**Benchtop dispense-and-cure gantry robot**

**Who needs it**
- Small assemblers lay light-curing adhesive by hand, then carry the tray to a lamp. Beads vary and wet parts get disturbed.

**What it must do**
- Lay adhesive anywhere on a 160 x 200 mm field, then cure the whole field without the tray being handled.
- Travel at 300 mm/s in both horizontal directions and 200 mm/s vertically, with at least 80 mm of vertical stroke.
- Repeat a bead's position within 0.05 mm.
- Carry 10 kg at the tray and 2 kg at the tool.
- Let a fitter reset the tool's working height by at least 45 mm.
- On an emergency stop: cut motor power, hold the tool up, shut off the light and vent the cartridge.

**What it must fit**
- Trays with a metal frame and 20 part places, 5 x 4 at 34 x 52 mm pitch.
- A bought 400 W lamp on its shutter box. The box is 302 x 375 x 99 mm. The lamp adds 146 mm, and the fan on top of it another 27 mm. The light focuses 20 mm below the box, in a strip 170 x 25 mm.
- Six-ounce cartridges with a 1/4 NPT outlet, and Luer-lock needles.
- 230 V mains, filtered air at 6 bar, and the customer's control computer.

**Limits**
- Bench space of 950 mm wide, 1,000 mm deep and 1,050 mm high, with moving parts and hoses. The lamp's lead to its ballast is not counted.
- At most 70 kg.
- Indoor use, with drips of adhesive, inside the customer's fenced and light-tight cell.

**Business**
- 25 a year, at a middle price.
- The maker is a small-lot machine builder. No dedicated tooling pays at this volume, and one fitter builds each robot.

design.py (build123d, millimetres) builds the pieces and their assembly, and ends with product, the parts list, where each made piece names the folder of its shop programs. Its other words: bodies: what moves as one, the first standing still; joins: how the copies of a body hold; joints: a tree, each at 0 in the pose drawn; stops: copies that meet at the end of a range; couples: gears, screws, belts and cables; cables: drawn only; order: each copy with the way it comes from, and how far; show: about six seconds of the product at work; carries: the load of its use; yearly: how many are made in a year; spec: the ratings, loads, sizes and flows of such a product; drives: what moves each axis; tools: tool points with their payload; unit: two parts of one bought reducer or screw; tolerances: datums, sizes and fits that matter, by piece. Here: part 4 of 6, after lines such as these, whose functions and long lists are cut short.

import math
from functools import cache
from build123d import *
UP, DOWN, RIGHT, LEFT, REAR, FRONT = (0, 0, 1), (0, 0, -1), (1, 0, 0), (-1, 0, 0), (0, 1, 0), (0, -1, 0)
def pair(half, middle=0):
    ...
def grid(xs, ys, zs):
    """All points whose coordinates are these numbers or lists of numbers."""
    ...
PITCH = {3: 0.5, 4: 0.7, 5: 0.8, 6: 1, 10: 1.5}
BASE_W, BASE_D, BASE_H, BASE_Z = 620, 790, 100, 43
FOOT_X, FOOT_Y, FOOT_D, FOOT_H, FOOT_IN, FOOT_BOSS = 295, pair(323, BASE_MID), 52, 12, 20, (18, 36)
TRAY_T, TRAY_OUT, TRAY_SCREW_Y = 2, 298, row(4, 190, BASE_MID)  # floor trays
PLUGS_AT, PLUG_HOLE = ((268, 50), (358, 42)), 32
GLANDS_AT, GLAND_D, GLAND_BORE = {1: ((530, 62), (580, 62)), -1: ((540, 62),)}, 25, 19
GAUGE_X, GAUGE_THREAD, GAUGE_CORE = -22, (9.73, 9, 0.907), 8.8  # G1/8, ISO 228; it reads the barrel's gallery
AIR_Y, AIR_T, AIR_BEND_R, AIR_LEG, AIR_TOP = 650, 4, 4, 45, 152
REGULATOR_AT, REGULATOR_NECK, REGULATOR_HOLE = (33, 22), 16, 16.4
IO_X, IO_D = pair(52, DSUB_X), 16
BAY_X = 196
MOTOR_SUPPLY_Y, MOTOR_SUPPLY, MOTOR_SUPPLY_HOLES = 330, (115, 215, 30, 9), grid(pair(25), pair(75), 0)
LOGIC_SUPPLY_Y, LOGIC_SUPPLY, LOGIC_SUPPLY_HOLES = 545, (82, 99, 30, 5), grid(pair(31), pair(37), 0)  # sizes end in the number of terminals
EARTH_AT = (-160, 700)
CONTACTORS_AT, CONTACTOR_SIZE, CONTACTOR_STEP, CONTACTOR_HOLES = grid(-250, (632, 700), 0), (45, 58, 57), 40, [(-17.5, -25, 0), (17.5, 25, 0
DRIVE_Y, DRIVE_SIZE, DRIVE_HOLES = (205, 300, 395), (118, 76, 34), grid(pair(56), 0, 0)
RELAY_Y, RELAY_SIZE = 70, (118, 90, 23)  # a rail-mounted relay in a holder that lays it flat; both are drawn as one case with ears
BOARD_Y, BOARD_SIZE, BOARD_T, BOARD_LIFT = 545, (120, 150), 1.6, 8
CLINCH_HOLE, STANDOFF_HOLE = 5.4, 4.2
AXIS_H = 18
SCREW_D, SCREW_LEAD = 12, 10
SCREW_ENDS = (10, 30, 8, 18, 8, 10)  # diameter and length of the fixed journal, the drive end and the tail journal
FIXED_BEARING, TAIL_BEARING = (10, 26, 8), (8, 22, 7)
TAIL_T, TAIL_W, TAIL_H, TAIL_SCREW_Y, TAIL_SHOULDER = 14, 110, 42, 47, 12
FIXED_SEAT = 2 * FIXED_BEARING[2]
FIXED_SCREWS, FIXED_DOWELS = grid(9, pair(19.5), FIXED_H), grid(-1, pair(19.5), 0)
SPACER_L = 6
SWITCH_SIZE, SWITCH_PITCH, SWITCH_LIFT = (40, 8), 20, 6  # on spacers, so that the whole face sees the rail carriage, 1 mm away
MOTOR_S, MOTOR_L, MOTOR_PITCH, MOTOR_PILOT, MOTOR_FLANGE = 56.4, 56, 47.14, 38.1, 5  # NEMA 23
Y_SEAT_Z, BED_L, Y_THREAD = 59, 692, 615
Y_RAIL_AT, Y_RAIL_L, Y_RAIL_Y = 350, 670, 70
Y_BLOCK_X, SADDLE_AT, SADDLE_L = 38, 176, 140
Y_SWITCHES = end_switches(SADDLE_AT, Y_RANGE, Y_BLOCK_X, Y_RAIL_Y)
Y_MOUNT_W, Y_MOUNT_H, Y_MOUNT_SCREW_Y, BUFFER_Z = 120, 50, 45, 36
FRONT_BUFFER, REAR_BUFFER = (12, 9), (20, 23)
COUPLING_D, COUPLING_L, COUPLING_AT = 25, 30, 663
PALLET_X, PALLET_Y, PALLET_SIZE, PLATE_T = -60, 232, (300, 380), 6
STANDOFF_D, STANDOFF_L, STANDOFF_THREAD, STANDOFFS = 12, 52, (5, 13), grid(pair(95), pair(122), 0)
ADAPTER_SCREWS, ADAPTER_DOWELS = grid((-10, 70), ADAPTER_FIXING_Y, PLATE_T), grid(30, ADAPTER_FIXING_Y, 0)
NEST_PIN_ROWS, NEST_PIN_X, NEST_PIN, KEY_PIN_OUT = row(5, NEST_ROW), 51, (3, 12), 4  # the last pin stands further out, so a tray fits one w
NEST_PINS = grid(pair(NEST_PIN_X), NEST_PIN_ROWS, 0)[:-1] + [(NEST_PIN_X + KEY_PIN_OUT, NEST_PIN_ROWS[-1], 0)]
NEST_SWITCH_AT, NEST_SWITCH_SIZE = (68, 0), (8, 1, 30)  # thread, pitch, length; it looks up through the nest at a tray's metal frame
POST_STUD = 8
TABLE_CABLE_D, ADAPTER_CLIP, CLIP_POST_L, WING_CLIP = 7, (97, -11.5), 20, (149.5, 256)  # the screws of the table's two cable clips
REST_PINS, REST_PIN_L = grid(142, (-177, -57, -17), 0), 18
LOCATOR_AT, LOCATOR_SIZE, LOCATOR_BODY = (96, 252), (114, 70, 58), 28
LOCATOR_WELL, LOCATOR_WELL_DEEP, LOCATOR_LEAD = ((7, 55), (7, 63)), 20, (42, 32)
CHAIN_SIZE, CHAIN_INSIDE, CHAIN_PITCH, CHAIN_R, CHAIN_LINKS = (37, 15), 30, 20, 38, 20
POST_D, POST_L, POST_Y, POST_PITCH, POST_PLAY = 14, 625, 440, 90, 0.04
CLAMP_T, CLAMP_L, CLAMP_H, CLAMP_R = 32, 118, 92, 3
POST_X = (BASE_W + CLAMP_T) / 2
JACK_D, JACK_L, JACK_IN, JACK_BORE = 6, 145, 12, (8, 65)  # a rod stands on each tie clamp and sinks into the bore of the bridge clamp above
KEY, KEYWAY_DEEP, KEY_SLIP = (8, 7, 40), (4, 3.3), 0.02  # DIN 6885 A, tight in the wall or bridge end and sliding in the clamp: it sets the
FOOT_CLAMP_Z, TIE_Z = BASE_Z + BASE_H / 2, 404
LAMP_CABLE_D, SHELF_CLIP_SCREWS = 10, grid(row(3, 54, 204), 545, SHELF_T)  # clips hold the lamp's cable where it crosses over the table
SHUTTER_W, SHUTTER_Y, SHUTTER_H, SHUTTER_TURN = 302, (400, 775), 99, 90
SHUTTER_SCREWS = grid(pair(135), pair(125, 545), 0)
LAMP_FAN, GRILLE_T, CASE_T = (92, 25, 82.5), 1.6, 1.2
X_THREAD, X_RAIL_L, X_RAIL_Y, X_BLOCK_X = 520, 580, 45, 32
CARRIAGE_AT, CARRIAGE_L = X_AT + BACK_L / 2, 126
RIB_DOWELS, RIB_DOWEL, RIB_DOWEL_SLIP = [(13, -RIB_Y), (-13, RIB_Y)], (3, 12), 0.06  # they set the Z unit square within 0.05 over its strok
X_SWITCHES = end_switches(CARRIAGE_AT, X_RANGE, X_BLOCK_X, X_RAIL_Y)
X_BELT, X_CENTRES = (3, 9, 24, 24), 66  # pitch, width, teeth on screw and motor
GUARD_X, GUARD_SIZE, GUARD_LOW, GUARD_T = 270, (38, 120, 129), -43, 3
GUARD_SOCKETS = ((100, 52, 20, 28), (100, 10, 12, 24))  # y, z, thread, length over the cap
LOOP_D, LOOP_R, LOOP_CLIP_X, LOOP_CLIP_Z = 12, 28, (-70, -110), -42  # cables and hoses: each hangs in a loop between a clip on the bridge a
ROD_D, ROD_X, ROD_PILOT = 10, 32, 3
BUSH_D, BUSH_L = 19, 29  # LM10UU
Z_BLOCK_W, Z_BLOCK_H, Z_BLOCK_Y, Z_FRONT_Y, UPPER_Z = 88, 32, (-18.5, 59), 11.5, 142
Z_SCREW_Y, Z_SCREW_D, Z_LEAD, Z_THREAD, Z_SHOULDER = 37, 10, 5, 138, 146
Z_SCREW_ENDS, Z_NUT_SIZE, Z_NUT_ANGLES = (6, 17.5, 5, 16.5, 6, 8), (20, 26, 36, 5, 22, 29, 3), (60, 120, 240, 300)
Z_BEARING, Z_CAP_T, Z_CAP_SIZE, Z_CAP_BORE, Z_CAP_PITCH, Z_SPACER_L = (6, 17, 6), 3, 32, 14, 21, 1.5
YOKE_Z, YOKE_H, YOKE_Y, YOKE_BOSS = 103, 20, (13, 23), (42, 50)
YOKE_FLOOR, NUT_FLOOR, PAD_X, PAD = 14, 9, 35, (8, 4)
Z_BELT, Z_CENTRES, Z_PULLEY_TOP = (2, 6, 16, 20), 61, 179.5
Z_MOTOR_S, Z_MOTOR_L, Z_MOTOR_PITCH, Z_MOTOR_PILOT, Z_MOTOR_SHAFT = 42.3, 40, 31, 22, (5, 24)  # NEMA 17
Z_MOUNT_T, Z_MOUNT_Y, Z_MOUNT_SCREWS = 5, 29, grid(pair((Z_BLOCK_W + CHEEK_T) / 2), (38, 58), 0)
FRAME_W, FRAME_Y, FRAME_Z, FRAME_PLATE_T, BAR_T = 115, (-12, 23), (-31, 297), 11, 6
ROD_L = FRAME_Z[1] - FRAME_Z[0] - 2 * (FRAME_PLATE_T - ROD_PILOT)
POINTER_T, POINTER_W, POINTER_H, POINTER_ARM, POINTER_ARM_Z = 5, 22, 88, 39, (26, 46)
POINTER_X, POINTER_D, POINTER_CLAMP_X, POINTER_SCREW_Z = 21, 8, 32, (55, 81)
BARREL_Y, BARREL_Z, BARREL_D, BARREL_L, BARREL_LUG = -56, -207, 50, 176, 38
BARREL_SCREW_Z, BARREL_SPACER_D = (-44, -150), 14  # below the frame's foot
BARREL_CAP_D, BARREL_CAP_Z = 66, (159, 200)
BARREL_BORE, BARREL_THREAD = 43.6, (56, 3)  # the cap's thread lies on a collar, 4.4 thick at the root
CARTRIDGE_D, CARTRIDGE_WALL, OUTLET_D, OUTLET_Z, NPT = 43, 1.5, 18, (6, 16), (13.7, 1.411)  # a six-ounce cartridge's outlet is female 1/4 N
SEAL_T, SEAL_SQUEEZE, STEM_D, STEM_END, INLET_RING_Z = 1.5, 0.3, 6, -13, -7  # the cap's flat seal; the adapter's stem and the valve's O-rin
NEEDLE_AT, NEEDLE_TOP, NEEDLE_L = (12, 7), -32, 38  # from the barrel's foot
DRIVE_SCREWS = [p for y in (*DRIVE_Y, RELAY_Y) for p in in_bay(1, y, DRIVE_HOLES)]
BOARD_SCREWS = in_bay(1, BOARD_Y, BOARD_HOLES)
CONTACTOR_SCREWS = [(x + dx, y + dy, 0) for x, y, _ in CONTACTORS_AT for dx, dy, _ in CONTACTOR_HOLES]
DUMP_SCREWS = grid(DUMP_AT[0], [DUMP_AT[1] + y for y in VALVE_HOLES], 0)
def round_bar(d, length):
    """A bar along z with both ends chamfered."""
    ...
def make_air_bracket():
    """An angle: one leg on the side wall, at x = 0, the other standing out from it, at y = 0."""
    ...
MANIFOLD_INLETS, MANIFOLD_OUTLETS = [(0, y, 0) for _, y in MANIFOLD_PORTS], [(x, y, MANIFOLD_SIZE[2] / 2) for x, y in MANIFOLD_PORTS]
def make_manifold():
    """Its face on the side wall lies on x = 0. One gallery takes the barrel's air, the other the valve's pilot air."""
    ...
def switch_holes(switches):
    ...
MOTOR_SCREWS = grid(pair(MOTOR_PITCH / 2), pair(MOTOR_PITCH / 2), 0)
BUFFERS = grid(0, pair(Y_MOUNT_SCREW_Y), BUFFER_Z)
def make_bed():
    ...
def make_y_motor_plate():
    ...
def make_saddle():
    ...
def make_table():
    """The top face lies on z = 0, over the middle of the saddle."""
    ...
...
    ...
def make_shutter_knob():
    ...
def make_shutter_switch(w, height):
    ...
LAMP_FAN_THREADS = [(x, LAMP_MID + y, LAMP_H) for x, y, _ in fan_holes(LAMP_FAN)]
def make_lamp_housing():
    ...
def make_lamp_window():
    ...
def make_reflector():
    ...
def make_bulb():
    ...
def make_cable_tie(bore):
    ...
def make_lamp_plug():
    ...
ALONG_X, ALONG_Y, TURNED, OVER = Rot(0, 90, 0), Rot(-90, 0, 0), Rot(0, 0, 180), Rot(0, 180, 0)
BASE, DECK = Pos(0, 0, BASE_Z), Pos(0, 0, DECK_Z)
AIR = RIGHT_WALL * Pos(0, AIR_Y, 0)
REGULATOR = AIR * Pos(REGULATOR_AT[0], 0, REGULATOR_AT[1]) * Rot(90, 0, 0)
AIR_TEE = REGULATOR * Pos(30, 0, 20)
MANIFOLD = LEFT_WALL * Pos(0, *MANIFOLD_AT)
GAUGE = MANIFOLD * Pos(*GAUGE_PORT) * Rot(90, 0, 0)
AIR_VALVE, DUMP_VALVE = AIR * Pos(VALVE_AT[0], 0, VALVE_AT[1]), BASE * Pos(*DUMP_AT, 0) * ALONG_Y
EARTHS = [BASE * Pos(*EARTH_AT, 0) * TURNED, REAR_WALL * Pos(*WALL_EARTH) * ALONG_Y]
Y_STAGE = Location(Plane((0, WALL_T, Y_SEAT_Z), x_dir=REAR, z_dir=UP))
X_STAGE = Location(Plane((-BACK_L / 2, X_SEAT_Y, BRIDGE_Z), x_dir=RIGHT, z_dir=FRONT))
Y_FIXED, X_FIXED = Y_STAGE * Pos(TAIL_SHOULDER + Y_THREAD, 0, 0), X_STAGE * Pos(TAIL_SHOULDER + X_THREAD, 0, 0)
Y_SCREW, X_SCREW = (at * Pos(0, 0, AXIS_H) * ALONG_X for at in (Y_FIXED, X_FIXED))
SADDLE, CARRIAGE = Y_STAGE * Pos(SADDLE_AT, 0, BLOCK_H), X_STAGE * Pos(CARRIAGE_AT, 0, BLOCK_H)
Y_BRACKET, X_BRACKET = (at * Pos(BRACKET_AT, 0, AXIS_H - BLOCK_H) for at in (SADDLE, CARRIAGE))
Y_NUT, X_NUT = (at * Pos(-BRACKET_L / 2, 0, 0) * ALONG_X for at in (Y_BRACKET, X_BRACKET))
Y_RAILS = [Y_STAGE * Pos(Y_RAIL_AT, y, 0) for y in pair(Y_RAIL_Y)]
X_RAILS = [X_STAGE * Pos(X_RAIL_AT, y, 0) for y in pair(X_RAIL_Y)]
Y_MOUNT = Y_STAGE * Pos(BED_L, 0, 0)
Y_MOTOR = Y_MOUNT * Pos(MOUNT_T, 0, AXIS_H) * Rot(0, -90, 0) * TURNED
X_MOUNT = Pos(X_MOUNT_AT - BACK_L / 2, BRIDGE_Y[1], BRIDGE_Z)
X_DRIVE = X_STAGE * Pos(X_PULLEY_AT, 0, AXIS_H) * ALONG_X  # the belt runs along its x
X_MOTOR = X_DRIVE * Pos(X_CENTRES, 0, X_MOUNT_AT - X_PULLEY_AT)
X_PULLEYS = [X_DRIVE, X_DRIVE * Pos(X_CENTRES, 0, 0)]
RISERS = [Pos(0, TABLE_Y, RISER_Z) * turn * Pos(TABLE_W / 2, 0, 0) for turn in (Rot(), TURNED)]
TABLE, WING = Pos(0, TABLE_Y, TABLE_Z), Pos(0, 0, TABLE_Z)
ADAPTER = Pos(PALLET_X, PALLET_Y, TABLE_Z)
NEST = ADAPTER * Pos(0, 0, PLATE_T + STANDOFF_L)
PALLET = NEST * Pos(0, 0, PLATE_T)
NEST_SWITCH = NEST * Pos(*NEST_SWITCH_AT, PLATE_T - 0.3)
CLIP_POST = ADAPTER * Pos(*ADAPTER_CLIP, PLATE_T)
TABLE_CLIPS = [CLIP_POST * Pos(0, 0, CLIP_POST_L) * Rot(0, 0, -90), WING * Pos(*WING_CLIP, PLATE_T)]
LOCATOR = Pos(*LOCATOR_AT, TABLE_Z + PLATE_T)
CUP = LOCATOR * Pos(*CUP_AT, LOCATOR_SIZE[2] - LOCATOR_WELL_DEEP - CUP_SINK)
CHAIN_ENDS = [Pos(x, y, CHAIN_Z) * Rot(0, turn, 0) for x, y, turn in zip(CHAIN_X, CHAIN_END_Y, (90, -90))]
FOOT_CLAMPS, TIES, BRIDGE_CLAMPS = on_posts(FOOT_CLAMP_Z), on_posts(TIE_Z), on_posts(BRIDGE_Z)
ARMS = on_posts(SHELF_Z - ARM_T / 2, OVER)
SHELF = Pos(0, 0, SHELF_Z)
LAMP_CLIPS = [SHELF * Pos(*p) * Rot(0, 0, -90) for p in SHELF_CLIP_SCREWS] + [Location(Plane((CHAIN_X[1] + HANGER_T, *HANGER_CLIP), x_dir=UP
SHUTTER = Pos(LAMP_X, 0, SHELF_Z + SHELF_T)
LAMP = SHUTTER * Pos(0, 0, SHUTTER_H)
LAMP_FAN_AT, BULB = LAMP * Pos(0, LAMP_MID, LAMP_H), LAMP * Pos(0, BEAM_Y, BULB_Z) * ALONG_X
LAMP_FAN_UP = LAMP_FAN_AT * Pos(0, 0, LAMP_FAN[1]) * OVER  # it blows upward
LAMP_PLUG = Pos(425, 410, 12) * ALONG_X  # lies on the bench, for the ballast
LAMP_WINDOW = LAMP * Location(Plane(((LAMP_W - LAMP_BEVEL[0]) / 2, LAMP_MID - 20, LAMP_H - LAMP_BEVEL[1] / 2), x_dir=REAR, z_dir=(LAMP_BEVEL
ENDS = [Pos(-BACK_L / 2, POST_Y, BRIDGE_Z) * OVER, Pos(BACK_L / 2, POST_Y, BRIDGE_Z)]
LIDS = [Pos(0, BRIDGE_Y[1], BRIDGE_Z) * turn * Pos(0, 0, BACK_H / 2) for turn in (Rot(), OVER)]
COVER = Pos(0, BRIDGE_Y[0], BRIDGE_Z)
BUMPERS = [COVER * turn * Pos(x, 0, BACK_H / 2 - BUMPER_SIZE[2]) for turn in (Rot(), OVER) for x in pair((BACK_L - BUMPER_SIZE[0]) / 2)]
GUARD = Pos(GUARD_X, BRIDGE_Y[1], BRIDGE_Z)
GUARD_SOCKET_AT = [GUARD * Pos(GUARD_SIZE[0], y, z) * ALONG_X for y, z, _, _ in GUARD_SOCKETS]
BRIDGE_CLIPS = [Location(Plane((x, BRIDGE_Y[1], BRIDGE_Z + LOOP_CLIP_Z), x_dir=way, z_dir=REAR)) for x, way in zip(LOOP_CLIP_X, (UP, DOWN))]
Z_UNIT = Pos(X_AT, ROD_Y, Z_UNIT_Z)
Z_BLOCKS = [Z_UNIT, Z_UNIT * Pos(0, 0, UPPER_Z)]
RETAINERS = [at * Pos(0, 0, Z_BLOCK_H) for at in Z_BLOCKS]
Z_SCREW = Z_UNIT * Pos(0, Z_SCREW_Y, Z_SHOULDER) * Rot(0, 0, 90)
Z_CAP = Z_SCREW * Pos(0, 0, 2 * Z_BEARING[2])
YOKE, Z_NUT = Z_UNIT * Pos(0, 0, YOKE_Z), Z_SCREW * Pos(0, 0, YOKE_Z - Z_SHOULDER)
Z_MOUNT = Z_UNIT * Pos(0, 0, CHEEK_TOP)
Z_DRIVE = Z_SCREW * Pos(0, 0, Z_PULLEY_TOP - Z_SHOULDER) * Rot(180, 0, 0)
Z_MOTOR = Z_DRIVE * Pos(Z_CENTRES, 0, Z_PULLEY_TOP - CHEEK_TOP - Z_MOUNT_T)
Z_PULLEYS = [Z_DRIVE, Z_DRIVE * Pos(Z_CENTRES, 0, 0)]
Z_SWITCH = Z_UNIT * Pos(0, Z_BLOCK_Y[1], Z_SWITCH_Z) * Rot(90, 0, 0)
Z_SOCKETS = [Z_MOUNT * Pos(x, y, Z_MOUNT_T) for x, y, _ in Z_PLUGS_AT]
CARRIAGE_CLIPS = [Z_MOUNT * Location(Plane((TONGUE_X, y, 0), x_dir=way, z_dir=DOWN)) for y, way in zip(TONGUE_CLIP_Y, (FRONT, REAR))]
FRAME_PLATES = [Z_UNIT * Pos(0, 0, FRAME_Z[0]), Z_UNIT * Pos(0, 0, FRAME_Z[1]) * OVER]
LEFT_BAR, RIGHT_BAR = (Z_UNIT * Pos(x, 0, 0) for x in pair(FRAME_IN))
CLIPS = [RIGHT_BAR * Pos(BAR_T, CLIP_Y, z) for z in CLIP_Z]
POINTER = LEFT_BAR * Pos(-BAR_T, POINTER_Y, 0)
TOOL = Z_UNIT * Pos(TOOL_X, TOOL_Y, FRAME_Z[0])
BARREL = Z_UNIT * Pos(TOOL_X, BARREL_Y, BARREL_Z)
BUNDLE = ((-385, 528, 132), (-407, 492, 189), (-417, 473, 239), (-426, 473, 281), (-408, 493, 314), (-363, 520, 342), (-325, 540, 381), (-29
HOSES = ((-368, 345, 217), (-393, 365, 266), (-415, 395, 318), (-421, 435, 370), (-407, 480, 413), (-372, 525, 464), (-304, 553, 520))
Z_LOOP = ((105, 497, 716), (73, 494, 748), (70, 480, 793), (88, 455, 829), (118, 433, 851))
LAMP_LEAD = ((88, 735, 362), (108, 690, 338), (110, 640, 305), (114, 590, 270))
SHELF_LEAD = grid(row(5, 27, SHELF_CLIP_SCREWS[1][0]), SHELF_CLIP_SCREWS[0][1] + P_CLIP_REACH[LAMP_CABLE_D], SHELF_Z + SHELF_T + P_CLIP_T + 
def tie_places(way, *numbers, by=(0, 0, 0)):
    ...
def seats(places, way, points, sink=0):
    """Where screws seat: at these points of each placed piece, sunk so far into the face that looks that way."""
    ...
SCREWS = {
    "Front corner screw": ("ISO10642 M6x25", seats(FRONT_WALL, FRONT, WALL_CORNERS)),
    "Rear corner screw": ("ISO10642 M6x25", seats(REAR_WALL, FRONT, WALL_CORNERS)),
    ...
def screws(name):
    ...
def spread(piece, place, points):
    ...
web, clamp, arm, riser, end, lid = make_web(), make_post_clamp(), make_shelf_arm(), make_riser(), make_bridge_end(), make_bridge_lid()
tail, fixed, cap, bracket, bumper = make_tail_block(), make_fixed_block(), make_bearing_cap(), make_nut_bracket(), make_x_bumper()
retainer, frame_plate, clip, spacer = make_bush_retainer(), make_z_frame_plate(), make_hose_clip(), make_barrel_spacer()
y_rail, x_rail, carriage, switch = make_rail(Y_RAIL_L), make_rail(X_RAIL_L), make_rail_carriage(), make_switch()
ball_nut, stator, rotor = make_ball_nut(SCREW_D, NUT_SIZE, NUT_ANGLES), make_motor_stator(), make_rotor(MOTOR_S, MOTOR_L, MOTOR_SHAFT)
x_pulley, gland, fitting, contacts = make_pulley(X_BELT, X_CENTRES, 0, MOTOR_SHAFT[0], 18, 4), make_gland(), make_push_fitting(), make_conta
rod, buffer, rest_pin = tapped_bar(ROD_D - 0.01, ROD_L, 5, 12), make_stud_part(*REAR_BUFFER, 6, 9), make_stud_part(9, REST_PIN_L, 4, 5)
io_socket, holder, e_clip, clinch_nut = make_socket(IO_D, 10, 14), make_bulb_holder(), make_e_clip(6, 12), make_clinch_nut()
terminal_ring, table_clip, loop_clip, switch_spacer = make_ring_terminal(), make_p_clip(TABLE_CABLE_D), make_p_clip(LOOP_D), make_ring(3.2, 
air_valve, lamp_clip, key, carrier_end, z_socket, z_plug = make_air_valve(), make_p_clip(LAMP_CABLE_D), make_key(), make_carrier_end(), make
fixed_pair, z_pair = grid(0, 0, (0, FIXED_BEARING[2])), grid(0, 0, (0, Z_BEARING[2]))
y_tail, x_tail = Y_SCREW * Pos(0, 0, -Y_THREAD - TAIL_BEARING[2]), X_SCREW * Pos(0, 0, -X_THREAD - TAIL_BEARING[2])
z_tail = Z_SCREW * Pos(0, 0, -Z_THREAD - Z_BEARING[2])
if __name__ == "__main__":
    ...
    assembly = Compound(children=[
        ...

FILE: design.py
        BASE * Pos(-BAY_X, LOGIC_SUPPLY_Y, 0) * make_supply(LOGIC_SUPPLY, LOGIC_SUPPLY_HOLES, 3),  # Logic supply-1
        *[at * terminal_ring for at in EARTHS],  # Earth terminal
        *[at * Pos(0, 0, 0.8) * make_ring(4.3, 8, 0.6) for at in EARTHS],  # Earth lock washer
        BASE * Pos(*EARTH_AT, 1.4) * make_nut(4, 7, 3.2),  # Earth nut-1
        *spread(make_module(DRIVE_SIZE, 8), BASE, grid(BAY_X, DRIVE_Y, 0)),  # Stepper drive
        BASE * Pos(BAY_X, RELAY_Y, 0) * make_module(RELAY_SIZE, 0),  # Safety relay-1
        *spread(make_contactor(), BASE, CONTACTORS_AT),  # Contactor
        *[at * clinch_nut for at in seats(BASE, DOWN, DRIVE_SCREWS + CONTACTOR_SCREWS, -TRAY_T)],  # Clinch nut
        *spread(make_ring(3, STANDOFF_HOLE, TRAY_T + BOARD_LIFT), BASE * Pos(0, 0, -TRAY_T), BOARD_SCREWS),  # Board standoff
        BASE * Pos(BAY_X, BOARD_Y, BOARD_LIFT) * make_interface_board(),  # Interface board-1
        AIR * make_air_bracket(),  # Air bracket-1
        REGULATOR * make_regulator(),  # Air regulator-1
        REGULATOR * Pos(0, 0, -AIR_T - 5) * make_nut(REGULATOR_NECK, 20, 5),  # Regulator nut-1
        AIR_TEE * make_air_tee(),  # Air tee-1
        AIR_VALVE * air_valve,  # Air valve-1
        DUMP_VALVE * air_valve,  # Dump valve-1
        *[at * make_nut(3, 5.5, 2.4) for at in seats(BASE, DOWN, DUMP_SCREWS, -TRAY_T)],  # Dump valve nut
        MANIFOLD * make_manifold(),  # Manifold-1
        *[at * fitting for at in seats(MANIFOLD, UP, MANIFOLD_OUTLETS) + seats(MANIFOLD, RIGHT, MANIFOLD_INLETS)],  # Manifold fitting
        GAUGE * make_gauge_stem(),  # Gauge stem-1
        GAUGE * make_gauge_case(),  # Gauge case-1
        GAUGE * make_gauge_dial(),  # Gauge dial-1
        GAUGE * make_gauge_pointer(),  # Gauge pointer-1

        Y_STAGE * make_bed(),  # Bed-1
        *[at * y_rail for at in Y_RAILS],  # Y rail
        *spread(carriage, Y_STAGE, grid(pair(Y_BLOCK_X, SADDLE_AT), pair(Y_RAIL_Y), 0)),  # Y rail carriage
        *[at * tail for at in (Y_STAGE, X_STAGE)],  # Tail block
        *[at * fixed for at in (Y_FIXED, X_FIXED)],  # Fixed block
        *[at * make_dowel(4, 12) for at in seats([Y_FIXED, X_FIXED], UP, FIXED_DOWELS, 6)],  # Block dowel
        *[at * Pos(0, 0, FIXED_SEAT) * cap for at in (Y_SCREW, X_SCREW)],  # Bearing cap
        *[at * bracket for at in (Y_BRACKET, X_BRACKET)],  # Nut bracket
        Y_SCREW * make_ball_screw(SCREW_D, Y_THREAD, SCREW_ENDS, TAIL_BEARING, 6),  # Y ball screw-1
        Y_NUT * ball_nut,  # Y ball nut-1
        *spread(make_inner_ring(FIXED_BEARING), Y_SCREW, fixed_pair),  # Fixed bearing inner ring
        *spread(make_outer_ring(FIXED_BEARING), Y_SCREW, fixed_pair),  # Fixed bearing outer ring
        *[at * make_inner_ring(TAIL_BEARING) for at in (y_tail, x_tail)],  # Tail bearing inner ring
        *[at * make_outer_ring(TAIL_BEARING) for at in (y_tail, x_tail)],  # Tail bearing outer ring
        *[at * Pos(0, 0, -0.7) * e_clip for at in (y_tail, x_tail)],  # Tail clip
        *[at * Pos(0, 0, FIXED_SEAT) * make_ring(10.1, 14, SPACER_L) for at in (Y_SCREW, X_SCREW)],  # Bearing spacer
        *[at * Pos(0, 0, FIXED_SEAT + SPACER_L) * make_nut(10, 16, 5) for at in (Y_SCREW, X_SCREW)],  # Bearing lock nut, thread lock
        Y_STAGE * Pos(COUPLING_AT, 0, AXIS_H) * ALONG_X * make_coupling(),  # Coupling-1
        Y_MOUNT * make_y_motor_plate(),  # Y motor plate-1
        Y_MOTOR * stator,  # Y motor-1
        Y_MOTOR * rotor,  # Y motor rotor-1
        *[at * buffer for at in seats(Y_MOUNT, LEFT, BUFFERS)],  # Rear buffer
        *[at * make_pad(*FRONT_BUFFER) for at in seats(Y_STAGE, RIGHT, grid(TAIL_T, pair(40), BUFFER_Z - 1))],  # Front buffer
        *spread(switch_spacer, Y_STAGE, switch_holes(Y_SWITCHES)),  # Y switch spacer
        *spread(switch, Y_STAGE * Pos(0, 0, SWITCH_LIFT), Y_SWITCHES),  # Y home switch
        SADDLE * make_saddle(),  # Saddle-1
        *[at * riser for at in RISERS],  # Riser
        TABLE * make_table(),  # Table-1
        *[at * make_dowel(4, 12) for at in seats(ADAPTER, UP, ADAPTER_DOWELS, 6)],  # Adapter dowel
        ADAPTER * make_adapter_plate(),  # Adapter plate-1
        *spread(make_standoff(), ADAPTER * Pos(0, 0, PLATE_T), STANDOFFS),  # Standoff
        NEST * make_nest(),  # Nest-1
        *spread(make_dowel(*NEST_PIN), NEST, NEST_PINS),  # Nest pin
        NEST_SWITCH * make_tray_switch(),  # Tray switch-1
        NEST * Pos(*NEST_SWITCH_AT, -4) * make_nut(NEST_SWITCH_SIZE[0], 13, 4),  # Tray switch nut-1
        CLIP_POST * make_clip_post(),  # Clip post-1
        *[at * table_clip for at in TABLE_CLIPS],  # Table P-clip
        PALLET * make_pallet(),  # Pallet-1
        *[at * rest_pin for at in seats(PALLET, DOWN, REST_PINS)],  # Pallet rest pin
        WING * make_wing_plate(),  # Wing plate-1
        LOCATOR * make_locator_block(),  # Locator block-1
        LOCATOR * Pos(sum(LOCATOR_WELL[0]) / 2, LOCATOR_WELL[1][0], LOCATOR_SIZE[2] - LOCATOR_WELL_DEEP) * make_needle_sensor(),  # Needle sensor-1
        CUP * make_purge_cup(),  # Purge cup-1
        *[at * carrier_end for at in CHAIN_ENDS],  # Cable carrier end
        Pos() * make_carrier_bracket(),  # Carrier bracket-1

        *spread(make_post(), Pos(0, 0, FOOT_CLAMP_Z - CLAMP_H / 2), grid(pair(POST_X), pair(POST_PITCH / 2, POST_Y), 0)),  # Post
        *[at * clamp for at in FOOT_CLAMPS + TIES + BRIDGE_CLAMPS],  # Post clamp
        *[at * Pos(-CLAMP_T / 2 - KEYWAY_DEEP[0], 0, 0) * ALONG_X * Rot(0, 0, 90) * key for at in FOOT_CLAMPS + BRIDGE_CLAMPS],  # Clamp key
        *[at * Pos(0, 0, CLAMP_H / 2 - JACK_IN) * round_bar(JACK_D, JACK_L) for at in TIES],  # Jack rod, thread lock
        *[at * Pos(0, 0, CLAMP_H / 2) * make_nut(JACK_D, 10, 5.2) for at in TIES],  # Jack nut
        *[at * arm for at in ARMS],  # Shelf arm
        SHELF * make_lamp_shelf(),  # Lamp shelf-1
        SHUTTER * make_shutter_box(),  # Shutter box-1
        SHUTTER * make_shutter_solenoid(),  # Shutter solenoid-1
        SHUTTER * make_shutter_blade(),  # Shutter blade-1
        SHUTTER * Pos(-SHUTTER_W / 2 - 24, SHUTTER_Y[0] + 36, SHUTTER_H - 10) * make_shutter_knob(),  # Shutter knob-1
        LAMP * Pos(-112, SHUTTER_Y[0] + 25, 0) * make_shutter_switch(32, 8),  # Shutter timer-1
        LAMP * Pos(-72, SHUTTER_Y[0] + 25, 0) * make_shutter_switch(22, 3),  # Shutter pilot lamp-1
        LAMP * Pos(-40, SHUTTER_Y[0] + 25, 0) * make_shutter_switch(23, 7),  # Shutter switch-1
        LAMP * make_lamp_housing(),  # Lamp housing-1
        LAMP_WINDOW * make_lamp_window(),  # Lamp window-1
        LAMP * make_reflector(),  # Reflector-1
        BULB * make_bulb(),  # Bulb-1
        *[BULB * turn * holder for turn in (Rot(), OVER)],  # Bulb holder
        LAMP_FAN_UP * make_fan_frame(LAMP_FAN),  # Lamp fan-1
        LAMP_FAN_UP * make_fan_rotor(LAMP_FAN),  # Lamp fan rotor-1
        LAMP_FAN_AT * Pos(0, 0, LAMP_FAN[1]) * make_fan_grille(LAMP_FAN),  # Fan grille-1
        LAMP_PLUG * make_lamp_plug(),  # Lamp plug-1
        *[at * lamp_clip for at in LAMP_CLIPS],  # Lamp cable P-clip
        *[at * make_cable_tie(20) for at in tie_places(BUNDLE, 1, 4, 6, 7) + tie_places(Z_LOOP, 1, 2, 3)],  # Bundle tie
        *[at * make_cable_tie(14) for at in tie_places(HOSES, 1, 3, by=(-4, 0, 1.5))],  # Hose tie
        *[at * make_cable_tie(17) for at in tie_places(LAMP_LEAD, 1, 2, by=(3, 0, 0)) + tie_places(SHELF_LEAD, 1, 3, by=(0, 3.5, 0))],  # Lamp cable tie

        X_STAGE * make_bridge_back(),  # Bridge back-1
        *[at * end for at in ENDS],  # Bridge end
        *[at * lid for at in LIDS],  # Bridge lid
        COVER * make_bridge_cover(),  # Bridge cover-1
        *[at * bumper for at in BUMPERS],  # X bumper
        *[at * x_rail for at in X_RAILS],  # X rail
        *spread(carriage, X_STAGE, grid(pair(X_BLOCK_X, CARRIAGE_AT), pair(X_RAIL_Y), 0)),  # X rail carriage
        X_SCREW * make_ball_screw(SCREW_D, X_THREAD, SCREW_ENDS, TAIL_BEARING, 6),  # X ball screw-1
        X_NUT * ball_nut,  # X ball nut-1

        *spread(make_inner_ring(FIXED_BEARING), X_SCREW, fixed_pair),  # Fixed bearing inner ring
        *spread(make_outer_ring(FIXED_BEARING), X_SCREW, fixed_pair),  # Fixed bearing outer ring
        X_MOUNT * make_x_motor_plate(),  # X motor plate-1
        X_MOTOR * stator,  # X motor-1
        X_MOTOR * rotor,  # X motor rotor-1
        *[at * make_lock_nut() for at in seats(X_MOTOR, DOWN, MOTOR_SCREWS, -MOTOR_FLANGE)],  # X motor nut
        *[at * x_pulley for at in X_PULLEYS],  # X pulley
        X_DRIVE * Pos(0, 0, HUB_L + (X_BELT[1] + 3) / 2) * make_belt(X_BELT, X_CENTRES),  # X belt-1
        *spread(switch_spacer, X_STAGE, switch_holes(X_SWITCHES)),  # X switch spacer
        *spread(switch, X_STAGE * Pos(0, 0, SWITCH_LIFT), X_SWITCHES),  # X home switch
        *[at * loop_clip for at in BRIDGE_CLIPS + CARRIAGE_CLIPS],  # Loop P-clip
        GUARD * make_belt_guard(),  # Belt guard-1
        GUARD_SOCKET_AT[0] * make_socket(*GUARD_SOCKETS[0][2:], 10),  # Large service socket-1
        GUARD_SOCKET_AT[1] * make_socket(*GUARD_SOCKETS[1][2:], 10),  # Small service socket-1
        GUARD_SOCKET_AT[0] * Pos(0, 0, -GUARD_T - 3) * make_nut(GUARD_SOCKETS[0][2], 23, 3),  # Large socket nut-1
        GUARD_SOCKET_AT[1] * Pos(0, 0, -GUARD_T - 3) * make_nut(12, 15, 3),  # Small socket nut-1
        CARRIAGE * make_x_carriage_plate(),  # X carriage plate-1

        *[at * make_dowel(*RIB_DOWEL) for at in seats(Z_UNIT, REAR, HOUSING_DOWELS, RIB_DOWEL[1] / 2)],  # Housing dowel
        Z_UNIT * make_z_housing(),  # Z housing-1
        Z_BLOCKS[0] * make_lower_block(),  # Lower block-1
        Z_BLOCKS[1] * make_upper_block(),  # Upper block-1
        *[at * make_ring(ROD_D + 0.03, BUSH_D, BUSH_L) for at in seats(Z_BLOCKS, UP, grid(pair(ROD_X), 0, Z_BLOCK_H), BUSH_L)],  # Ball bush
        *[at * retainer for at in RETAINERS],  # Bush retainer
        Z_SCREW * make_ball_screw(Z_SCREW_D, Z_THREAD, Z_SCREW_ENDS, Z_BEARING, 4),  # Z ball screw-1
        Z_NUT * make_ball_nut(Z_SCREW_D, Z_NUT_SIZE, Z_NUT_ANGLES),  # Z ball nut-1
        *spread(make_inner_ring(Z_BEARING), Z_SCREW, z_pair),  # Z bearing inner ring
        *spread(make_outer_ring(Z_BEARING), Z_SCREW, z_pair),  # Z bearing outer ring
        z_tail * make_inner_ring(Z_BEARING),  # Z tail bearing inner ring-1
        z_tail * make_outer_ring(Z_BEARING),  # Z tail bearing outer ring-1
        z_tail * Pos(0, 0, -0.7) * make_e_clip(4, 9),  # Z tail clip-1
        Z_CAP * make_z_bearing_cap(),  # Z bearing cap-1
        Z_CAP * make_ring(6.1, 9, Z_SPACER_L),  # Z bearing spacer-1
        Z_CAP * Pos(0, 0, Z_SPACER_L) * make_nut(6, 10, 3.2),  # Z lock nut, thread lock-1
        *[at * make_pad(*PAD) for at in seats(Z_UNIT, UP, grid(pair(PAD_X), sum(YOKE_Y) / 2, YOKE_FLOOR)) + seats(Z_UNIT, DOWN, grid(pair(PAD_X), sum(YOKE_Y) / 2, UPPER_Z))],  # Z buffer
        Z_SWITCH * switch,  # Z home switch-1
        Z_MOUNT * make_z_motor_plate(),  # Z motor plate-1
        Z_MOTOR * make_z_motor_stator(),  # Z motor-1
        Z_MOTOR * make_rotor(Z_MOTOR_S, Z_MOTOR_L, Z_MOTOR_SHAFT),  # Z motor rotor-1
        Z_MOTOR * Pos(0, 0, -Z_MOTOR_L) * make_z_brake(),  # Z brake-1
        Z_PULLEYS[0] * make_pulley(Z_BELT, Z_CENTRES, 0, Z_MOTOR_SHAFT[0], 13, 3),  # Z screw pulley-1
        Z_PULLEYS[1] * make_pulley(Z_BELT, Z_CENTRES, 1, Z_MOTOR_SHAFT[0], 16, 3),  # Z motor pulley-1
        Z_DRIVE * Pos(0, 0, HUB_L + (Z_BELT[1] + 3) / 2) * make_belt(Z_BELT, Z_CENTRES),  # Z belt-1
        Z_SOCKETS[0] * z_socket,  # Z socket-1
        Z_SOCKETS[1] * z_socket,  # Z brake socket-1
        Z_SOCKETS[0] * Pos(0, 0, -Z_MOUNT_T - 3) * make_nut(12, 15, 3),  # Small socket nut-2
        Z_SOCKETS[1] * Pos(0, 0, -Z_MOUNT_T - 3) * make_nut(12, 15, 3),  # Small socket nut-3
        Z_SOCKETS[0] * z_plug,  # Z plug-1
        Z_SOCKETS[1] * z_plug,  # Z brake plug-1
        Z_UNIT * make_z_cover(),  # Z cover-1
        YOKE * make_yoke(),  # Yoke-1
        *spread(rod, FRAME_PLATES[0], grid(pair(ROD_X), 0, FRAME_PLATE_T - ROD_PILOT)),  # Z rod
        *[at * frame_plate for at in FRAME_PLATES],  # Z frame plate
        LEFT_BAR * make_left_side_bar(),  # Left side bar-1
        RIGHT_BAR * make_right_side_bar(),  # Right side bar-1
        *[at * clip for at in CLIPS],  # Hose clip
        POINTER * make_pointer_bracket(),  # Pointer bracket-1
        POINTER * Pos(-POINTER_X, 0, POINTER_ARM_Z[1] - 43) * make_pointer(),  # Teach pointer-1
        TOOL * make_tool_bracket(),  # Tool bracket-1
        *[at * spacer for at in seats(TOOL, FRONT, grid(0, 0, BARREL_SCREW_Z))],  # Barrel spacer
        BARREL * make_barrel(),  # Barrel-1
        BARREL * make_cartridge(),  # Cartridge-1
        BARREL * Pos(0, 0, 130) * make_piston(),  # Piston-1
        BARREL * make_barrel_cap(),  # Barrel cap-1
        BARREL * Pos(0, 0, BARREL_L - SEAL_T) * make_ring(36, CARTRIDGE_D, SEAL_T),  # Cap seal-1
        BARREL * Pos(0, 0, BARREL_CAP_Z[1]) * make_cap_adapter(),  # Cap adapter-1
        BARREL * Pos(0, 0, BARREL_CAP_Z[1] + 10) * fitting,  # Cap fitting-1
        BARREL * make_outlet_adapter(),  # Outlet adapter-1
        BARREL * make_valve_mount(),  # Valve mount-1
        BARREL * make_dispense_valve(),  # Dispense valve-1
        BARREL * Pos(0, 0, INLET_RING_Z) * make_inlet_ring(),  # Valve O-ring-1
        BARREL * Pos(*NEEDLE_AT, NEEDLE_TOP) * make_needle(),  # Needle-1

        *screws("Front corner screw"),  # Front corner screw
        *screws("Rear corner screw"),  # Rear corner screw
        *screws("Wall screw"),  # Wall screw
        *screws("Web screw"),  # Web screw
        *screws("Y tail screw"),  # Y tail screw
        *screws("Rating plate screw"),  # Rating plate screw
        *screws("Deck screw"),  # Deck screw
        *screws("Tray screw"),  # Tray screw
        *screws("Pillar screw"),  # Pillar screw
        *screws("Motor supply screw, thread lock"),  # Motor supply screw, thread lock
        *screws("Logic supply screw, thread lock"),  # Logic supply screw, thread lock
        *screws("Earth screw"),  # Earth screw
        *screws("Wall earth screw"),  # Wall earth screw
        *screws("Drive screw"),  # Drive screw
        *screws("Contactor screw"),  # Contactor screw
        *screws("Dump valve screw, thread lock"),  # Dump valve screw, thread lock
        *screws("Board screw"),  # Board screw
        *screws("Panel screw"),  # Panel screw
        *screws("Base fan screw, thread lock"),  # Base fan screw, thread lock
        *screws("Pendant screw"),  # Pendant screw
        *screws("Tool tray screw"),  # Tool tray screw
        *screws("Air bracket screw"),  # Air bracket screw
        *screws("Air valve screw"),  # Air valve screw
        *screws("Manifold screw"),  # Manifold screw
        *screws("Y rail screw"),  # Y rail screw
        *screws("Y carriage screw"),  # Y carriage screw
        *screws("Y bracket screw"),  # Y bracket screw
        *screws("Y nut screw"),  # Y nut screw
        *screws("Y block screw"),  # Y block screw
        *screws("Y cap screw"),  # Y cap screw
        *screws("Y switch screw"),  # Y switch screw
        *screws("Y plate screw"),  # Y plate screw
        *screws("Y motor screw"),  # Y motor screw
        *screws("Lower riser screw"),  # Lower riser screw
        *screws("Upper riser screw"),  # Upper riser screw
        *screws("Adapter screw"),  # Adapter screw
        *screws("Standoff screw"),  # Standoff screw
        *screws("Pallet screw"),  # Pallet screw
        *screws("P-clip screw, thread lock"),  # P-clip screw, thread lock
        *screws("Wing screw"),  # Wing screw
        *screws("Locator screw"),  # Locator screw
        *screws("Sensor screw"),  # Sensor screw
        *screws("Carrier screw, thread lock"),  # Carrier screw, thread lock
        *screws("Carrier bracket screw"),  # Carrier bracket screw
        *screws("Foot clamp bolt"),  # Foot clamp bolt
        *screws("Foot clamp screw"),  # Foot clamp screw
        *screws("Tie screw"),  # Tie screw
        *screws("Arm screw"),  # Arm screw
        *screws("Shelf screw"),  # Shelf screw
        *screws("Shutter screw"),  # Shutter screw
        *screws("Lamp screw"),  # Lamp screw
        *screws("Lamp fan screw, thread lock"),  # Lamp fan screw, thread lock
        *screws("Bridge clamp bolt"),  # Bridge clamp bolt
        *screws("Bridge clamp screw"),  # Bridge clamp screw
        *screws("End screw"),  # End screw
        *screws("X tail screw"),  # X tail screw
        *screws("Lid screw"),  # Lid screw
        *screws("Cover screw"),  # Cover screw
        *screws("X rail screw"),  # X rail screw
        *screws("X carriage screw"),  # X carriage screw
        *screws("X bracket screw"),  # X bracket screw
        *screws("X nut screw"),  # X nut screw
        *screws("X block screw"),  # X block screw
        *screws("X cap screw"),  # X cap screw
        *screws("X switch screw"),  # X switch screw
        *screws("X plate screw"),  # X plate screw
        *screws("X motor screw"),  # X motor screw
        *screws("X pulley screw, thread lock"),  # X pulley screw, thread lock
        *screws("Guard screw, thread lock"),  # Guard screw, thread lock
        *screws("Housing screw"),  # Housing screw
        *screws("Cheek screw"),  # Cheek screw
        *screws("Retainer screw"),  # Retainer screw
        *screws("Z cap screw"),  # Z cap screw
        *screws("Z nut screw"),  # Z nut screw
        *screws("Z switch screw"),  # Z switch screw
        *screws("Z plate screw"),  # Z plate screw
        *screws("Z motor screw"),  # Z motor screw
        *screws("Z pulley screw, thread lock"),  # Z pulley screw, thread lock
        *screws("Z cover screw"),  # Z cover screw
        *screws("Rod screw"),  # Rod screw
        *screws("Bar screw"),  # Bar screw
        *screws("Yoke screw"),  # Yoke screw
        *screws("Clip screw, thread lock"),  # Clip screw, thread lock
        *screws("Pointer bracket screw"),  # Pointer bracket screw
        *screws("Pointer clamp screw"),  # Pointer clamp screw
        *screws("Tool screw"),  # Tool screw
        *screws("Barrel screw"),  # Barrel screw
        *screws("Dispense valve screw"),  # Dispense valve screw
        *screws("Valve mount screw"),  # Valve mount screw
    ])


# ================================================================ Parts list
PLATE, SHEET, SHAFTING = "aluminium 6061-T6", "aluminium 5052-H32", "hardened shaft steel"
CREAM, BLACK, GREY, CLEAR = "#d8d3b0 paint", "#1e1d1c paint", "#55564e paint", "aluminium"
DYED = "black anodised"

MADE = {  # count, material, finish
    "Front wall": (1, PLATE, CREAM), "Rear wall": (1, PLATE, CREAM), "Left side wall": (1, PLATE, CREAM), "Right side wall": (1, PLATE, CREAM),
    "Web": (2, PLATE, CLEAR), "Left deck": (1, SHEET, CREAM), "Right deck": (1, SHEET, CREAM), "Centre deck": (1, SHEET, CREAM),
    "Left floor tray": (1, SHEET, CLEAR), "Right floor tray": (1, SHEET, CLEAR), "Deck pillar": (4, PLATE, CLEAR),
    "Rating plate": (1, SHEET, CLEAR), "Button plate": (1, SHEET, CLEAR), "Tool tray": (1, PLATE, BLACK),
    "Air bracket": (1, SHEET, CLEAR), "Manifold": (1, PLATE, CLEAR), "Interface board": (1, "FR4", "green plastic"),
    "Bed": (1, PLATE, CLEAR), "Tail block": (2, PLATE, CLEAR), "Fixed block": (2, PLATE, CLEAR), "Bearing cap": (2, PLATE, CLEAR),
    "Nut bracket": (2, PLATE, CLEAR), "Y motor plate": (1, PLATE, CLEAR), "Saddle": (1, PLATE, CLEAR), "Riser": (2, PLATE, CLEAR),
    "Table": (1, PLATE, CLEAR), "Adapter plate": (1, PLATE, GREY), "Standoff": (4, PLATE, CLEAR), "Nest": (1, PLATE, CLEAR),
    "Pallet": (1, PLATE, CLEAR), "Wing plate": (1, PLATE, CLEAR), "Locator block": (1, PLATE, "#3a382e paint"),
    "Post": (4, SHAFTING, "bright steel"), "Post clamp": (6, PLATE, CLEAR), "Shelf arm": (2, PLATE, CLEAR), "Lamp shelf": (1, PLATE, CLEAR),
    "Carrier bracket": (1, SHEET, BLACK), "Valve mount": (1, PLATE, CLEAR),
    "Bridge back": (1, PLATE, CREAM), "Bridge end": (2, PLATE, CREAM), "Bridge lid": (2, SHEET, CREAM), "Bridge cover": (1, SHEET, CREAM),
    "X bumper": (4, "rubber NBR", "black rubber"), "X carriage plate": (1, PLATE, DYED), "X motor plate": (1, PLATE, BLACK),
    "Belt guard": (1, "PA12", "black plastic"), "Z housing": (1, PLATE, DYED), "Lower block": (1, PLATE, DYED), "Upper block": (1, PLATE, DYED),
    "Bush retainer": (2, SHEET, BLACK), "Z bearing cap": (1, PLATE, CLEAR), "Yoke": (1, PLATE, DYED), "Z motor plate": (1, PLATE, BLACK),
    "Z cover": (1, SHEET, CREAM), "Z frame plate": (2, PLATE, BLACK), "Left side bar": (1, PLATE, BLACK), "Right side bar": (1, PLATE, BLACK),
    "Hose clip": (3, "PA12", "black plastic"), "Pointer bracket": (1, PLATE, CLEAR), "Tool bracket": (1, PLATE, CLEAR), "Barrel spacer": (2, PLATE, CLEAR),
}

STANDARD = {  # count, standard
    "Foot nut": (4, "ISO4035 M10"), "Jack nut": (2, "ISO4032 M6"), "Earth nut": (1, "ISO4032 M4"), "X motor nut": (4, "ISO10511 M4"), "Tool tray nut": (2, "ISO4032 M3"), "Tray switch nut": (1, "ISO4035 M8x1"),
    "Clinch nut": (len(DRIVE_SCREWS + CONTACTOR_SCREWS), "CLINCH M4"), "Dump valve nut": (2, "ISO4032 M3"),
    "Bearing lock nut, thread lock": (2, "ISO4035 M10x0.75"), "Z lock nut, thread lock": (1, "ISO4035 M6"), "Tail clip": (2, "DIN6799 6"), "Z tail clip": (1, "DIN6799 4"),
    "Block dowel": (4, "ISO2338 4x12"), "Adapter dowel": (2, "ISO2338 4x12"), "Housing dowel": (2, "ISO2338 3x12"), "Nest pin": (len(NEST_PINS), "ISO2338 3x12"),
    "Tail bearing inner ring": (2, "BEARING 608"), "Tail bearing outer ring": (2, "BEARING 608"), "Board standoff": (4, "STANDOFF M3x10"),
    **{name: (len(places), standard) for name, (standard, places) in SCREWS.items()},
}


def threads(d, way, points, length, pitch=None, male=False):
    """Threads that start at these points of a face that looks that way, and run so far in."""
    return [{"male": male, "d": d, "pitch": pitch or PITCH[d], "from": list(p), "to": [a - length * w for a, w in zip(p, way)]} for p in points]


def stud(d, low, high, pitch=None):
    return threads(d, UP, [(0, 0, high)], high - low, pitch, male=True)


def nut_thread(d, height, pitch):
    return threads(d, DOWN, [(0, 0, 0)], height, pitch)


BALL_SCREW_Y, BALL_SCREW_X = (f"ball screw 12 x 10, C7, preloaded, {length} thread, ends machined" for length in (Y_THREAD, X_THREAD))
BALL_SCREW_Z = f"ball screw 10 x 5, C7, preloaded, {Z_THREAD} thread, ends machined"
MOTOR, Z_MOTOR_NAME = "NEMA 23 stepper motor 1.2 N m, 3 A, 48 V drive", "NEMA 17 stepper motor 0.42 N m, 1.7 A, with 24 V power-off brake 0.5 N m"
SHUTTER_NAME, LAMP_NAME = "UV shutter with 24 V 12 W rotary solenoid, return spring and closed sensor", "focused-beam UV lamp head 400 W with reflector and thermal cut-out"
BASE_FAN_NAME, LAMP_FAN_NAME = "fan 60 x 25 with solid corners, 24 V 2 W", "fan 92 x 25 with solid corners, 24 V 3 W"
STOP_NAME, START_NAME = "22 mm emergency stop, turn to release, 2 NC, 24 V", "22 mm guarded push button, green, 1 NO, 24 V"
SWITCH_NAME, FITTING_NAME = "inductive proximity switch 8 x 8 x 40, 2 mm on all metals, NPN, 24 V", "push-in fitting M6, 6 mm tube"
SIDE_SWITCH_NAME, TOP_SWITCH_NAME = f"{SWITCH_NAME}, side-sensing", f"{SWITCH_NAME}, top-sensing"  # the top is the face with the screws' heads
CAP_NAME, CARTRIDGE_NAME = "retainer cap with air port and seal, 6 oz, 7 bar", "cartridge 6 oz with piston, 1/4 NPT outlet, UV-blocking"
VALVE_NAME = "horizontal diaphragm dispense valve, air-piloted at 4 to 7 bar, spring-closed, with stroke knob, O-ring inlet for a 6 mm stem and Luer outlet"
AIR_VALVE_NAME, GAUGE_NAME = "3/2 solenoid valve, direct-acting, normally closed, 24 V 2.5 W, 6 mm ports", "back-entry pressure gauge 40, 0 to 10 bar, G1/8"
CHAIN_NAME = f"drag chain 15 x 37, R{CHAIN_R}, {CHAIN_LINKS} links of {CHAIN_PITCH}, with two end links"
SPACER_NAME = f"aluminium round spacer M3 x {SWITCH_LIFT}, plain, outside 6"
LOCK_THREAD = stud(SCREW_ENDS[0], FIXED_SEAT + SPACER_L - 2, SCREW_ENDS[1], 0.75)
M12_STUDS, M12_RING = stud(12, -10, 0, 1) + stud(12, 2, 12, 1), threads(12, DOWN, [(0, 0, 4)], 8, 1)
STEEL, PLASTIC, BRASS = "steel", "PA6", "brass"

BOUGHT = {  # count, what is ordered, material, finish, grams, threads
    "Levelling foot": (4, "levelling foot 52, M10", STEEL, "zinc steel", 190, stud(10, FOOT_H + 4, BASE_Z + FOOT_IN)),
    "Cable eye": (1, "eye bolt M4", STEEL, "zinc steel", 5, stud(4, -11, 0)),
    "Start button": (1, START_NAME, PLASTIC, "black plastic", 16, stud(22, -18, 0, 1.5)),
    "Start button cap": (1, START_NAME, PLASTIC, "#3d8a5c plastic", 3, []),
    "Emergency stop": (1, STOP_NAME, PLASTIC, "black plastic", 18, stud(22, -18, 0, 1.5)),
    "Emergency stop head": (1, STOP_NAME, PLASTIC, "#c0281e plastic", 12, []),
    "Button nut": (2, "ring nut M22 x 1.5", PLASTIC, "black plastic", 2, nut_thread(22, 6, 1.5)),
    "Start contacts": (1, START_NAME, PLASTIC, "dark grey plastic", 22, []),
    "Emergency stop contacts": (1, STOP_NAME, PLASTIC, "dark grey plastic", 28, []),
    "Pendant socket": (1, "flanged round socket, 7 pins, for the foot switch", "aluminium", "#c9b81c paint", 18, []),
    "Front hole plug": (1, "blanking plug M32, flush", PLASTIC, "#a39f84 plastic", 4, stud(PLUG_HOLE, -10, 0, 1.5)),
    "Rear hole plug": (1, "blanking plug M32, domed", PLASTIC, "#33322c plastic", 6, stud(PLUG_HOLE, -10, 0, 1.5)),
    "Plug nut": (2, "lock nut M32 x 1.5", PLASTIC, "black plastic", 3, nut_thread(PLUG_HOLE, 5, 1.5)),
    "Cable gland": (3, "split cable gland M25, low form, with multi-hole insert", PLASTIC, "black plastic", 16, stud(GLAND_D, -11, 0, 1.5)),
    "Gland nut": (3, "lock nut M25 x 1.5", PLASTIC, "black plastic", 3, nut_thread(GLAND_D, 4, 1.5)),
    "Mains inlet": (1, "IEC C14 inlet with switch and slow 4 A fuse, 230 V", PLASTIC, "black plastic", 35, []),
    "Computer socket": (1, "D-sub 25 panel socket", STEEL, "zinc steel", 14, []),
    "IO socket": (1, "round panel socket M16, 8 pins", BRASS, "nickel", 16, stud(IO_D, -14, 0, 1)),
    "Guard socket": (1, "round panel socket M16, 6 pins", BRASS, "nickel", 16, stud(IO_D, -14, 0, 1)),
    "IO socket nut": (2, "panel nut M16 x 1", BRASS, "nickel", 3, nut_thread(IO_D, 3, 1)),
    "Base fan": (1, BASE_FAN_NAME, "PBT-GF30", "black plastic", 40, []),
    "Base fan rotor": (1, BASE_FAN_NAME, "PBT-GF30", "black plastic", 20, []),
    "Motor supply": (1, "enclosed power supply 230 V to 48 V 350 W", "aluminium", "aluminium", 760, threads(4, DOWN, MOTOR_SUPPLY_HOLES, 5)),
    "Logic supply": (1, "enclosed power supply 230 V to 24 V 50 W", "aluminium", "aluminium", 230, threads(3, DOWN, LOGIC_SUPPLY_HOLES, 5)),
    "Earth terminal": (2, "ring terminal M4", "copper", "tin", 1, []),
    "Earth lock washer": (2, "toothed lock washer DIN 6798 A 4.3", STEEL, "zinc steel", 0.2, []),
    "Stepper drive": (3, "microstepping drive 20 to 50 V, 4.2 A", "aluminium", "black paint", 210, []),
    "Safety relay": (1, "two-channel safety relay 24 V, contacts 8 A", PLASTIC, "#d9b821 plastic", 200, []),
    "Contactor": (2, "mini contactor 9 A AC-3, coil 24 V DC 3 W with suppressor, NC mirror contact", PLASTIC, "dark grey plastic", 220, []),
    "Air regulator": (1, "air regulator with built-in gauge, self-relieving, 0 to 7 bar, 6 mm ports", "aluminium", "aluminium", 210, stud(REGULATOR_NECK, -14, 0, 1)),
    "Regulator nut": (1, "regulator's panel nut M16 x 1", BRASS, "nickel", 5, nut_thread(REGULATOR_NECK, 5, 1)),
    "Air valve": (1, AIR_VALVE_NAME, "aluminium", "aluminium", 120, []),
    "Dump valve": (1, AIR_VALVE_NAME, "aluminium", "aluminium", 120, []),
    "Gauge stem": (1, GAUGE_NAME, BRASS, "brass", 23, stud(GAUGE_THREAD[0], -8, 0, GAUGE_THREAD[2])),
    "Gauge case": (1, GAUGE_NAME, STEEL, "black paint", 47, []),
    "Gauge dial": (1, GAUGE_NAME, "aluminium", "white paint", 1.5, []),
    "Gauge pointer": (1, GAUGE_NAME, "aluminium", "black paint", 0.15, []),
    "Air tee": (1, "push-in tee with stem, 6 mm tube", "PBT-GF30", "black plastic", 6, []),
    "Manifold fitting": (4, FITTING_NAME, BRASS, "#e07a1e plastic", 11, stud(6, -5, 0)),
    "Cap fitting": (1, FITTING_NAME, BRASS, "#e07a1e plastic", 11, stud(6, -5, 0)),
    "Y rail": (2, f"profile rail size 15 x {Y_RAIL_L}", STEEL, "bright steel", round(1.45 * Y_RAIL_L), []),
    "X rail": (2, f"profile rail size 15 x {X_RAIL_L}", STEEL, "bright steel", round(1.45 * X_RAIL_L), []),
    "Y rail carriage": (4, "profile rail carriage size 15, with wipers", STEEL, "steel", 180, threads(4, UP, BLOCK_THREADS, 6)),
    "X rail carriage": (4, "profile rail carriage size 15, with wipers", STEEL, "steel", 180, threads(4, UP, BLOCK_THREADS, 6)),
    "Y ball screw": (1, BALL_SCREW_Y, STEEL, "bright steel", 530, LOCK_THREAD),
    "Y ball nut": (1, BALL_SCREW_Y, STEEL, "steel", 140, []),
    "X ball screw": (1, BALL_SCREW_X, STEEL, "bright steel", 450, LOCK_THREAD),
    "X ball nut": (1, BALL_SCREW_X, STEEL, "steel", 140, []),
    "Z ball screw": (1, BALL_SCREW_Z, STEEL, "bright steel", 85, stud(Z_SCREW_ENDS[0], 2 * Z_BEARING[2], Z_SCREW_ENDS[1])),
    "Z ball nut": (1, BALL_SCREW_Z, STEEL, "steel", 60, []),
    "Fixed bearing inner ring": (4, "angular contact ball bearing 7000, 10 x 26 x 8", STEEL, "steel", 7, []),
    "Fixed bearing outer ring": (4, "angular contact ball bearing 7000, 10 x 26 x 8", STEEL, "steel", 12, []),
    "Z bearing inner ring": (2, "angular contact ball bearing 706, 6 x 17 x 6", STEEL, "steel", 2, []),
    "Z bearing outer ring": (2, "angular contact ball bearing 706, 6 x 17 x 6", STEEL, "steel", 4, []),
    "Z tail bearing inner ring": (1, "ball bearing 606, 6 x 17 x 6", STEEL, "steel", 2, []),
    "Z tail bearing outer ring": (1, "ball bearing 606, 6 x 17 x 6", STEEL, "steel", 4, []),
    "Bearing spacer": (2, "ground spacer sleeve 10 x 14 x 6", STEEL, "steel", 3, []),
    "Z bearing spacer": (1, "shim ring 6 x 9 x 1.5", STEEL, "steel", 0.4, []),
    "Coupling": (1, "disc coupling 25 x 30, 8 mm clamp hubs, 2 N m", "aluminium", "aluminium", 30, []),
    "Y motor": (1, MOTOR, STEEL, "black paint", 520, []),
    "Y motor rotor": (1, MOTOR, STEEL, "steel", 200, []),
    "X motor": (1, MOTOR, STEEL, "black paint", 520, []),
    "X motor rotor": (1, MOTOR, STEEL, "steel", 200, []),
    "Z motor": (1, Z_MOTOR_NAME, STEEL, "aluminium", 215, threads(3, UP, Z_MOTOR_THREADS, 4.5)),
    "Z motor rotor": (1, Z_MOTOR_NAME, STEEL, "steel", 70, []),
    "Z brake": (1, Z_MOTOR_NAME, STEEL, "black paint", 160, []),
    "X pulley": (2, "timing pulley HTD 3M, 24 teeth, for 9 mm belt", "aluminium", "aluminium", 16, threads(4, RIGHT, [(9, 0, HUB_L / 2)], 5)),
    "X belt": (1, "timing belt HTD 3M, 204 x 9", "rubber", "black rubber", 5, []),
    "Z screw pulley": (1, "timing pulley GT2, 16 teeth", "aluminium", "aluminium", 4, threads(3, RIGHT, [(6.5, 0, HUB_L / 2)], 4)),
    "Z motor pulley": (1, "timing pulley GT2, 20 teeth", "aluminium", "aluminium", 6, threads(3, RIGHT, [(8, 0, HUB_L / 2)], 5.5)),
    "Z belt": (1, "timing belt GT2, 158 x 6", "rubber", "black rubber", 2, []),
    "Rear buffer": (2, "rubber buffer 20 x 23, M6", "rubber", "black rubber", 14, stud(6, -9, 0)),
    "Front buffer": (2, "self-adhesive rubber buffer 12 x 9", "rubber", "black rubber", 1, []),
    "Z buffer": (4, "self-adhesive rubber buffer 8 x 4", "rubber", "black rubber", 0.2, []),
    "Y home switch": (2, SIDE_SWITCH_NAME, BRASS, "nickel", 12, []),
    "X home switch": (2, SIDE_SWITCH_NAME, BRASS, "nickel", 12, []),
    "Z home switch": (1, TOP_SWITCH_NAME, BRASS, "nickel", 12, []),
    "Y switch spacer": (4, SPACER_NAME, "aluminium", "aluminium", 0.3, []),
    "X switch spacer": (4, SPACER_NAME, "aluminium", "aluminium", 0.3, []),
    "Tray switch": (1, "inductive proximity switch M8 x 30, flush, 2 mm on all metals, NPN, 24 V", BRASS, "nickel", 12, stud(NEST_SWITCH_SIZE[0], -NEST_SWITCH_SIZE[2], 0, NEST_SWITCH_SIZE[1])),
    "Clip post": (1, f"hexagon standoff M4 x {CLIP_POST_L}, male and female", BRASS, "nickel", 6, stud(4, -POST_STUD, 0) + threads(4, UP, [(0, 0, CLIP_POST_L)], 8)),
    "Table P-clip": (2, f"nylon P-clip {TABLE_CABLE_D} mm, M4, black", PLASTIC, "black plastic", 0.7, []),
    "Loop P-clip": (4, f"nylon P-clip {LOOP_D} mm, M4, black", PLASTIC, "black plastic", 1, []),
    "Lamp cable P-clip": (len(LAMP_CLIPS), f"nylon P-clip {LAMP_CABLE_D} mm, M4, black", PLASTIC, "black plastic", 0.9, []),
    "Cable carrier end": (2, CHAIN_NAME, PLASTIC, "black plastic", 45, []),  # each counts half of the chain's weight
    "Purge cup": (1, "disposable cup 5 ml, 20 x 20", "PP", "black plastic", 1, []),
    "Clamp key": (4, "parallel key DIN6885 A 8 x 7 x 40, steel C45", "steel C45", "bright steel", 17, []),
    "Jack rod, thread lock": (2, f"threaded rod M{JACK_D} x {JACK_L}", STEEL, "zinc steel", 26, stud(JACK_D, 0, JACK_L)),
    "Pallet rest pin": (len(REST_PINS), "rest pin 9 x 18, M4", STEEL, "bright steel", 9, stud(4, -5, 0)),
    "Needle sensor": (1, "cross-beam needle sensor, two NPN outputs, 24 V", "aluminium", "#2b2a26 paint", 45, threads(4, FRONT, SENSOR_THREADS, 7)),
    "Shutter box": (1, SHUTTER_NAME, "aluminium", "#bdbdb4 paint", 1600, threads(4, DOWN, SHUTTER_SCREWS, 10) + threads(4, UP, SHUTTER_LAMP_THREADS, 10)),
    "Shutter solenoid": (1, SHUTTER_NAME, STEEL, "zinc steel", 330, []),
    "Shutter blade": (1, SHUTTER_NAME, STEEL, "bright steel", 70, []),
    "Shutter knob": (1, SHUTTER_NAME, BRASS, "brass", 110, []),
    "Shutter timer": (1, SHUTTER_NAME, PLASTIC, "black plastic", 10, []),
    "Shutter pilot lamp": (1, SHUTTER_NAME, PLASTIC, "black plastic", 3, []),
    "Shutter switch": (1, SHUTTER_NAME, PLASTIC, "black plastic", 5, []),
    "Lamp housing": (1, LAMP_NAME, "aluminium", "#c9cabf paint", 850, threads(4, UP, LAMP_FAN_THREADS, 9)),
    "Lamp window": (1, LAMP_NAME, "glass", "#7fe3e8 plastic", 4, []),
    "Reflector": (1, LAMP_NAME, "aluminium", "chrome", 130, []),
    "Bulb": (1, LAMP_NAME, "glass", "clear", 20, []),
    "Bulb holder": (2, LAMP_NAME, "ceramic", "white plastic", 30, []),
    "Lamp fan": (1, LAMP_FAN_NAME, "PBT-GF30", "black plastic", 65, []),
    "Lamp fan rotor": (1, LAMP_FAN_NAME, "PBT-GF30", "black plastic", 35, []),
    "Fan grille": (1, "wire finger guard for a 92 mm fan", STEEL, "chrome", 17, []),
    "Lamp plug": (1, "round lamp plug, 7 pins, to the ballast", PLASTIC, "black plastic", 25, []),
    "Bundle tie": (7, "cable tie 4 x 100", PLASTIC, "black plastic", 0.5, []),
    "Hose tie": (2, "cable tie 4 x 80", PLASTIC, "black plastic", 0.4, []),
    "Lamp cable tie": (4, "cable tie 4 x 80", PLASTIC, "black plastic", 0.4, []),
    "Large service socket": (1, "round panel socket M20 with cap", PLASTIC, "black plastic", 18, stud(GUARD_SOCKETS[0][2], -10, 0, 1)),
    "Small service socket": (1, "round panel socket M12 with cap", PLASTIC, "black plastic", 7, stud(GUARD_SOCKETS[1][2], -10, 0, 1)),
    "Large socket nut": (1, "panel nut M20 x 1", BRASS, "nickel", 4, nut_thread(GUARD_SOCKETS[0][2], 3, 1)),
    "Small socket nut": (3, "panel nut M12 x 1", BRASS, "nickel", 2, nut_thread(12, 3, 1)),
    "Z socket": (1, "round panel socket M12, T-coded, 4 pins, 63 V 12 A", BRASS, "nickel", 12, M12_STUDS),
    "Z plug": (1, "round cable plug M12, T-coded, 4 pins, 63 V 12 A", BRASS, "nickel", 34, M12_RING),
    "Z brake socket": (1, "round panel socket M12, A-coded, 5 pins, 60 V 4 A", BRASS, "nickel", 12, M12_STUDS),
    "Z brake plug": (1, "round cable plug M12, A-coded, 5 pins, 60 V 4 A", BRASS, "nickel", 34, M12_RING),
    "Ball bush": (4, "linear ball bush LM10UU", STEEL, "steel", 30, []),
    "Z rod": (2, f"hardened linear shaft 10 g6 x {ROD_L}, tapped M5", STEEL, "chrome", 188, threads(5, UP, [(0, 0, ROD_L)], 12) + threads(5, DOWN, [(0, 0, 0)], 12)),
    "Teach pointer": (1, "laser pointer 8 mm, class 2, 24 V", STEEL, "bright steel", 15, []),
    "Barrel": (1, "cartridge retainer 6 oz, 7 bar", "PC", "clear", 130, threads(5, REAR, LUG_THREADS, 12) + stud(BARREL_THREAD[0], BARREL_CAP_Z[0], BARREL_L, BARREL_THREAD[1])),

    "Cartridge": (1, CARTRIDGE_NAME, "HDPE", "black plastic", 35, threads(NPT[0], DOWN, [(0, 0, OUTLET_Z[0])], OUTLET_Z[1] - OUTLET_Z[0], NPT[1])),
    "Outlet adapter": (1, "stem adapter, 1/4 NPT male to 6 mm stem", "PP", "black plastic", 3, stud(NPT[0], *OUTLET_Z, NPT[1])),
    "Piston": (1, CARTRIDGE_NAME, "HDPE", "white plastic", 6, []),
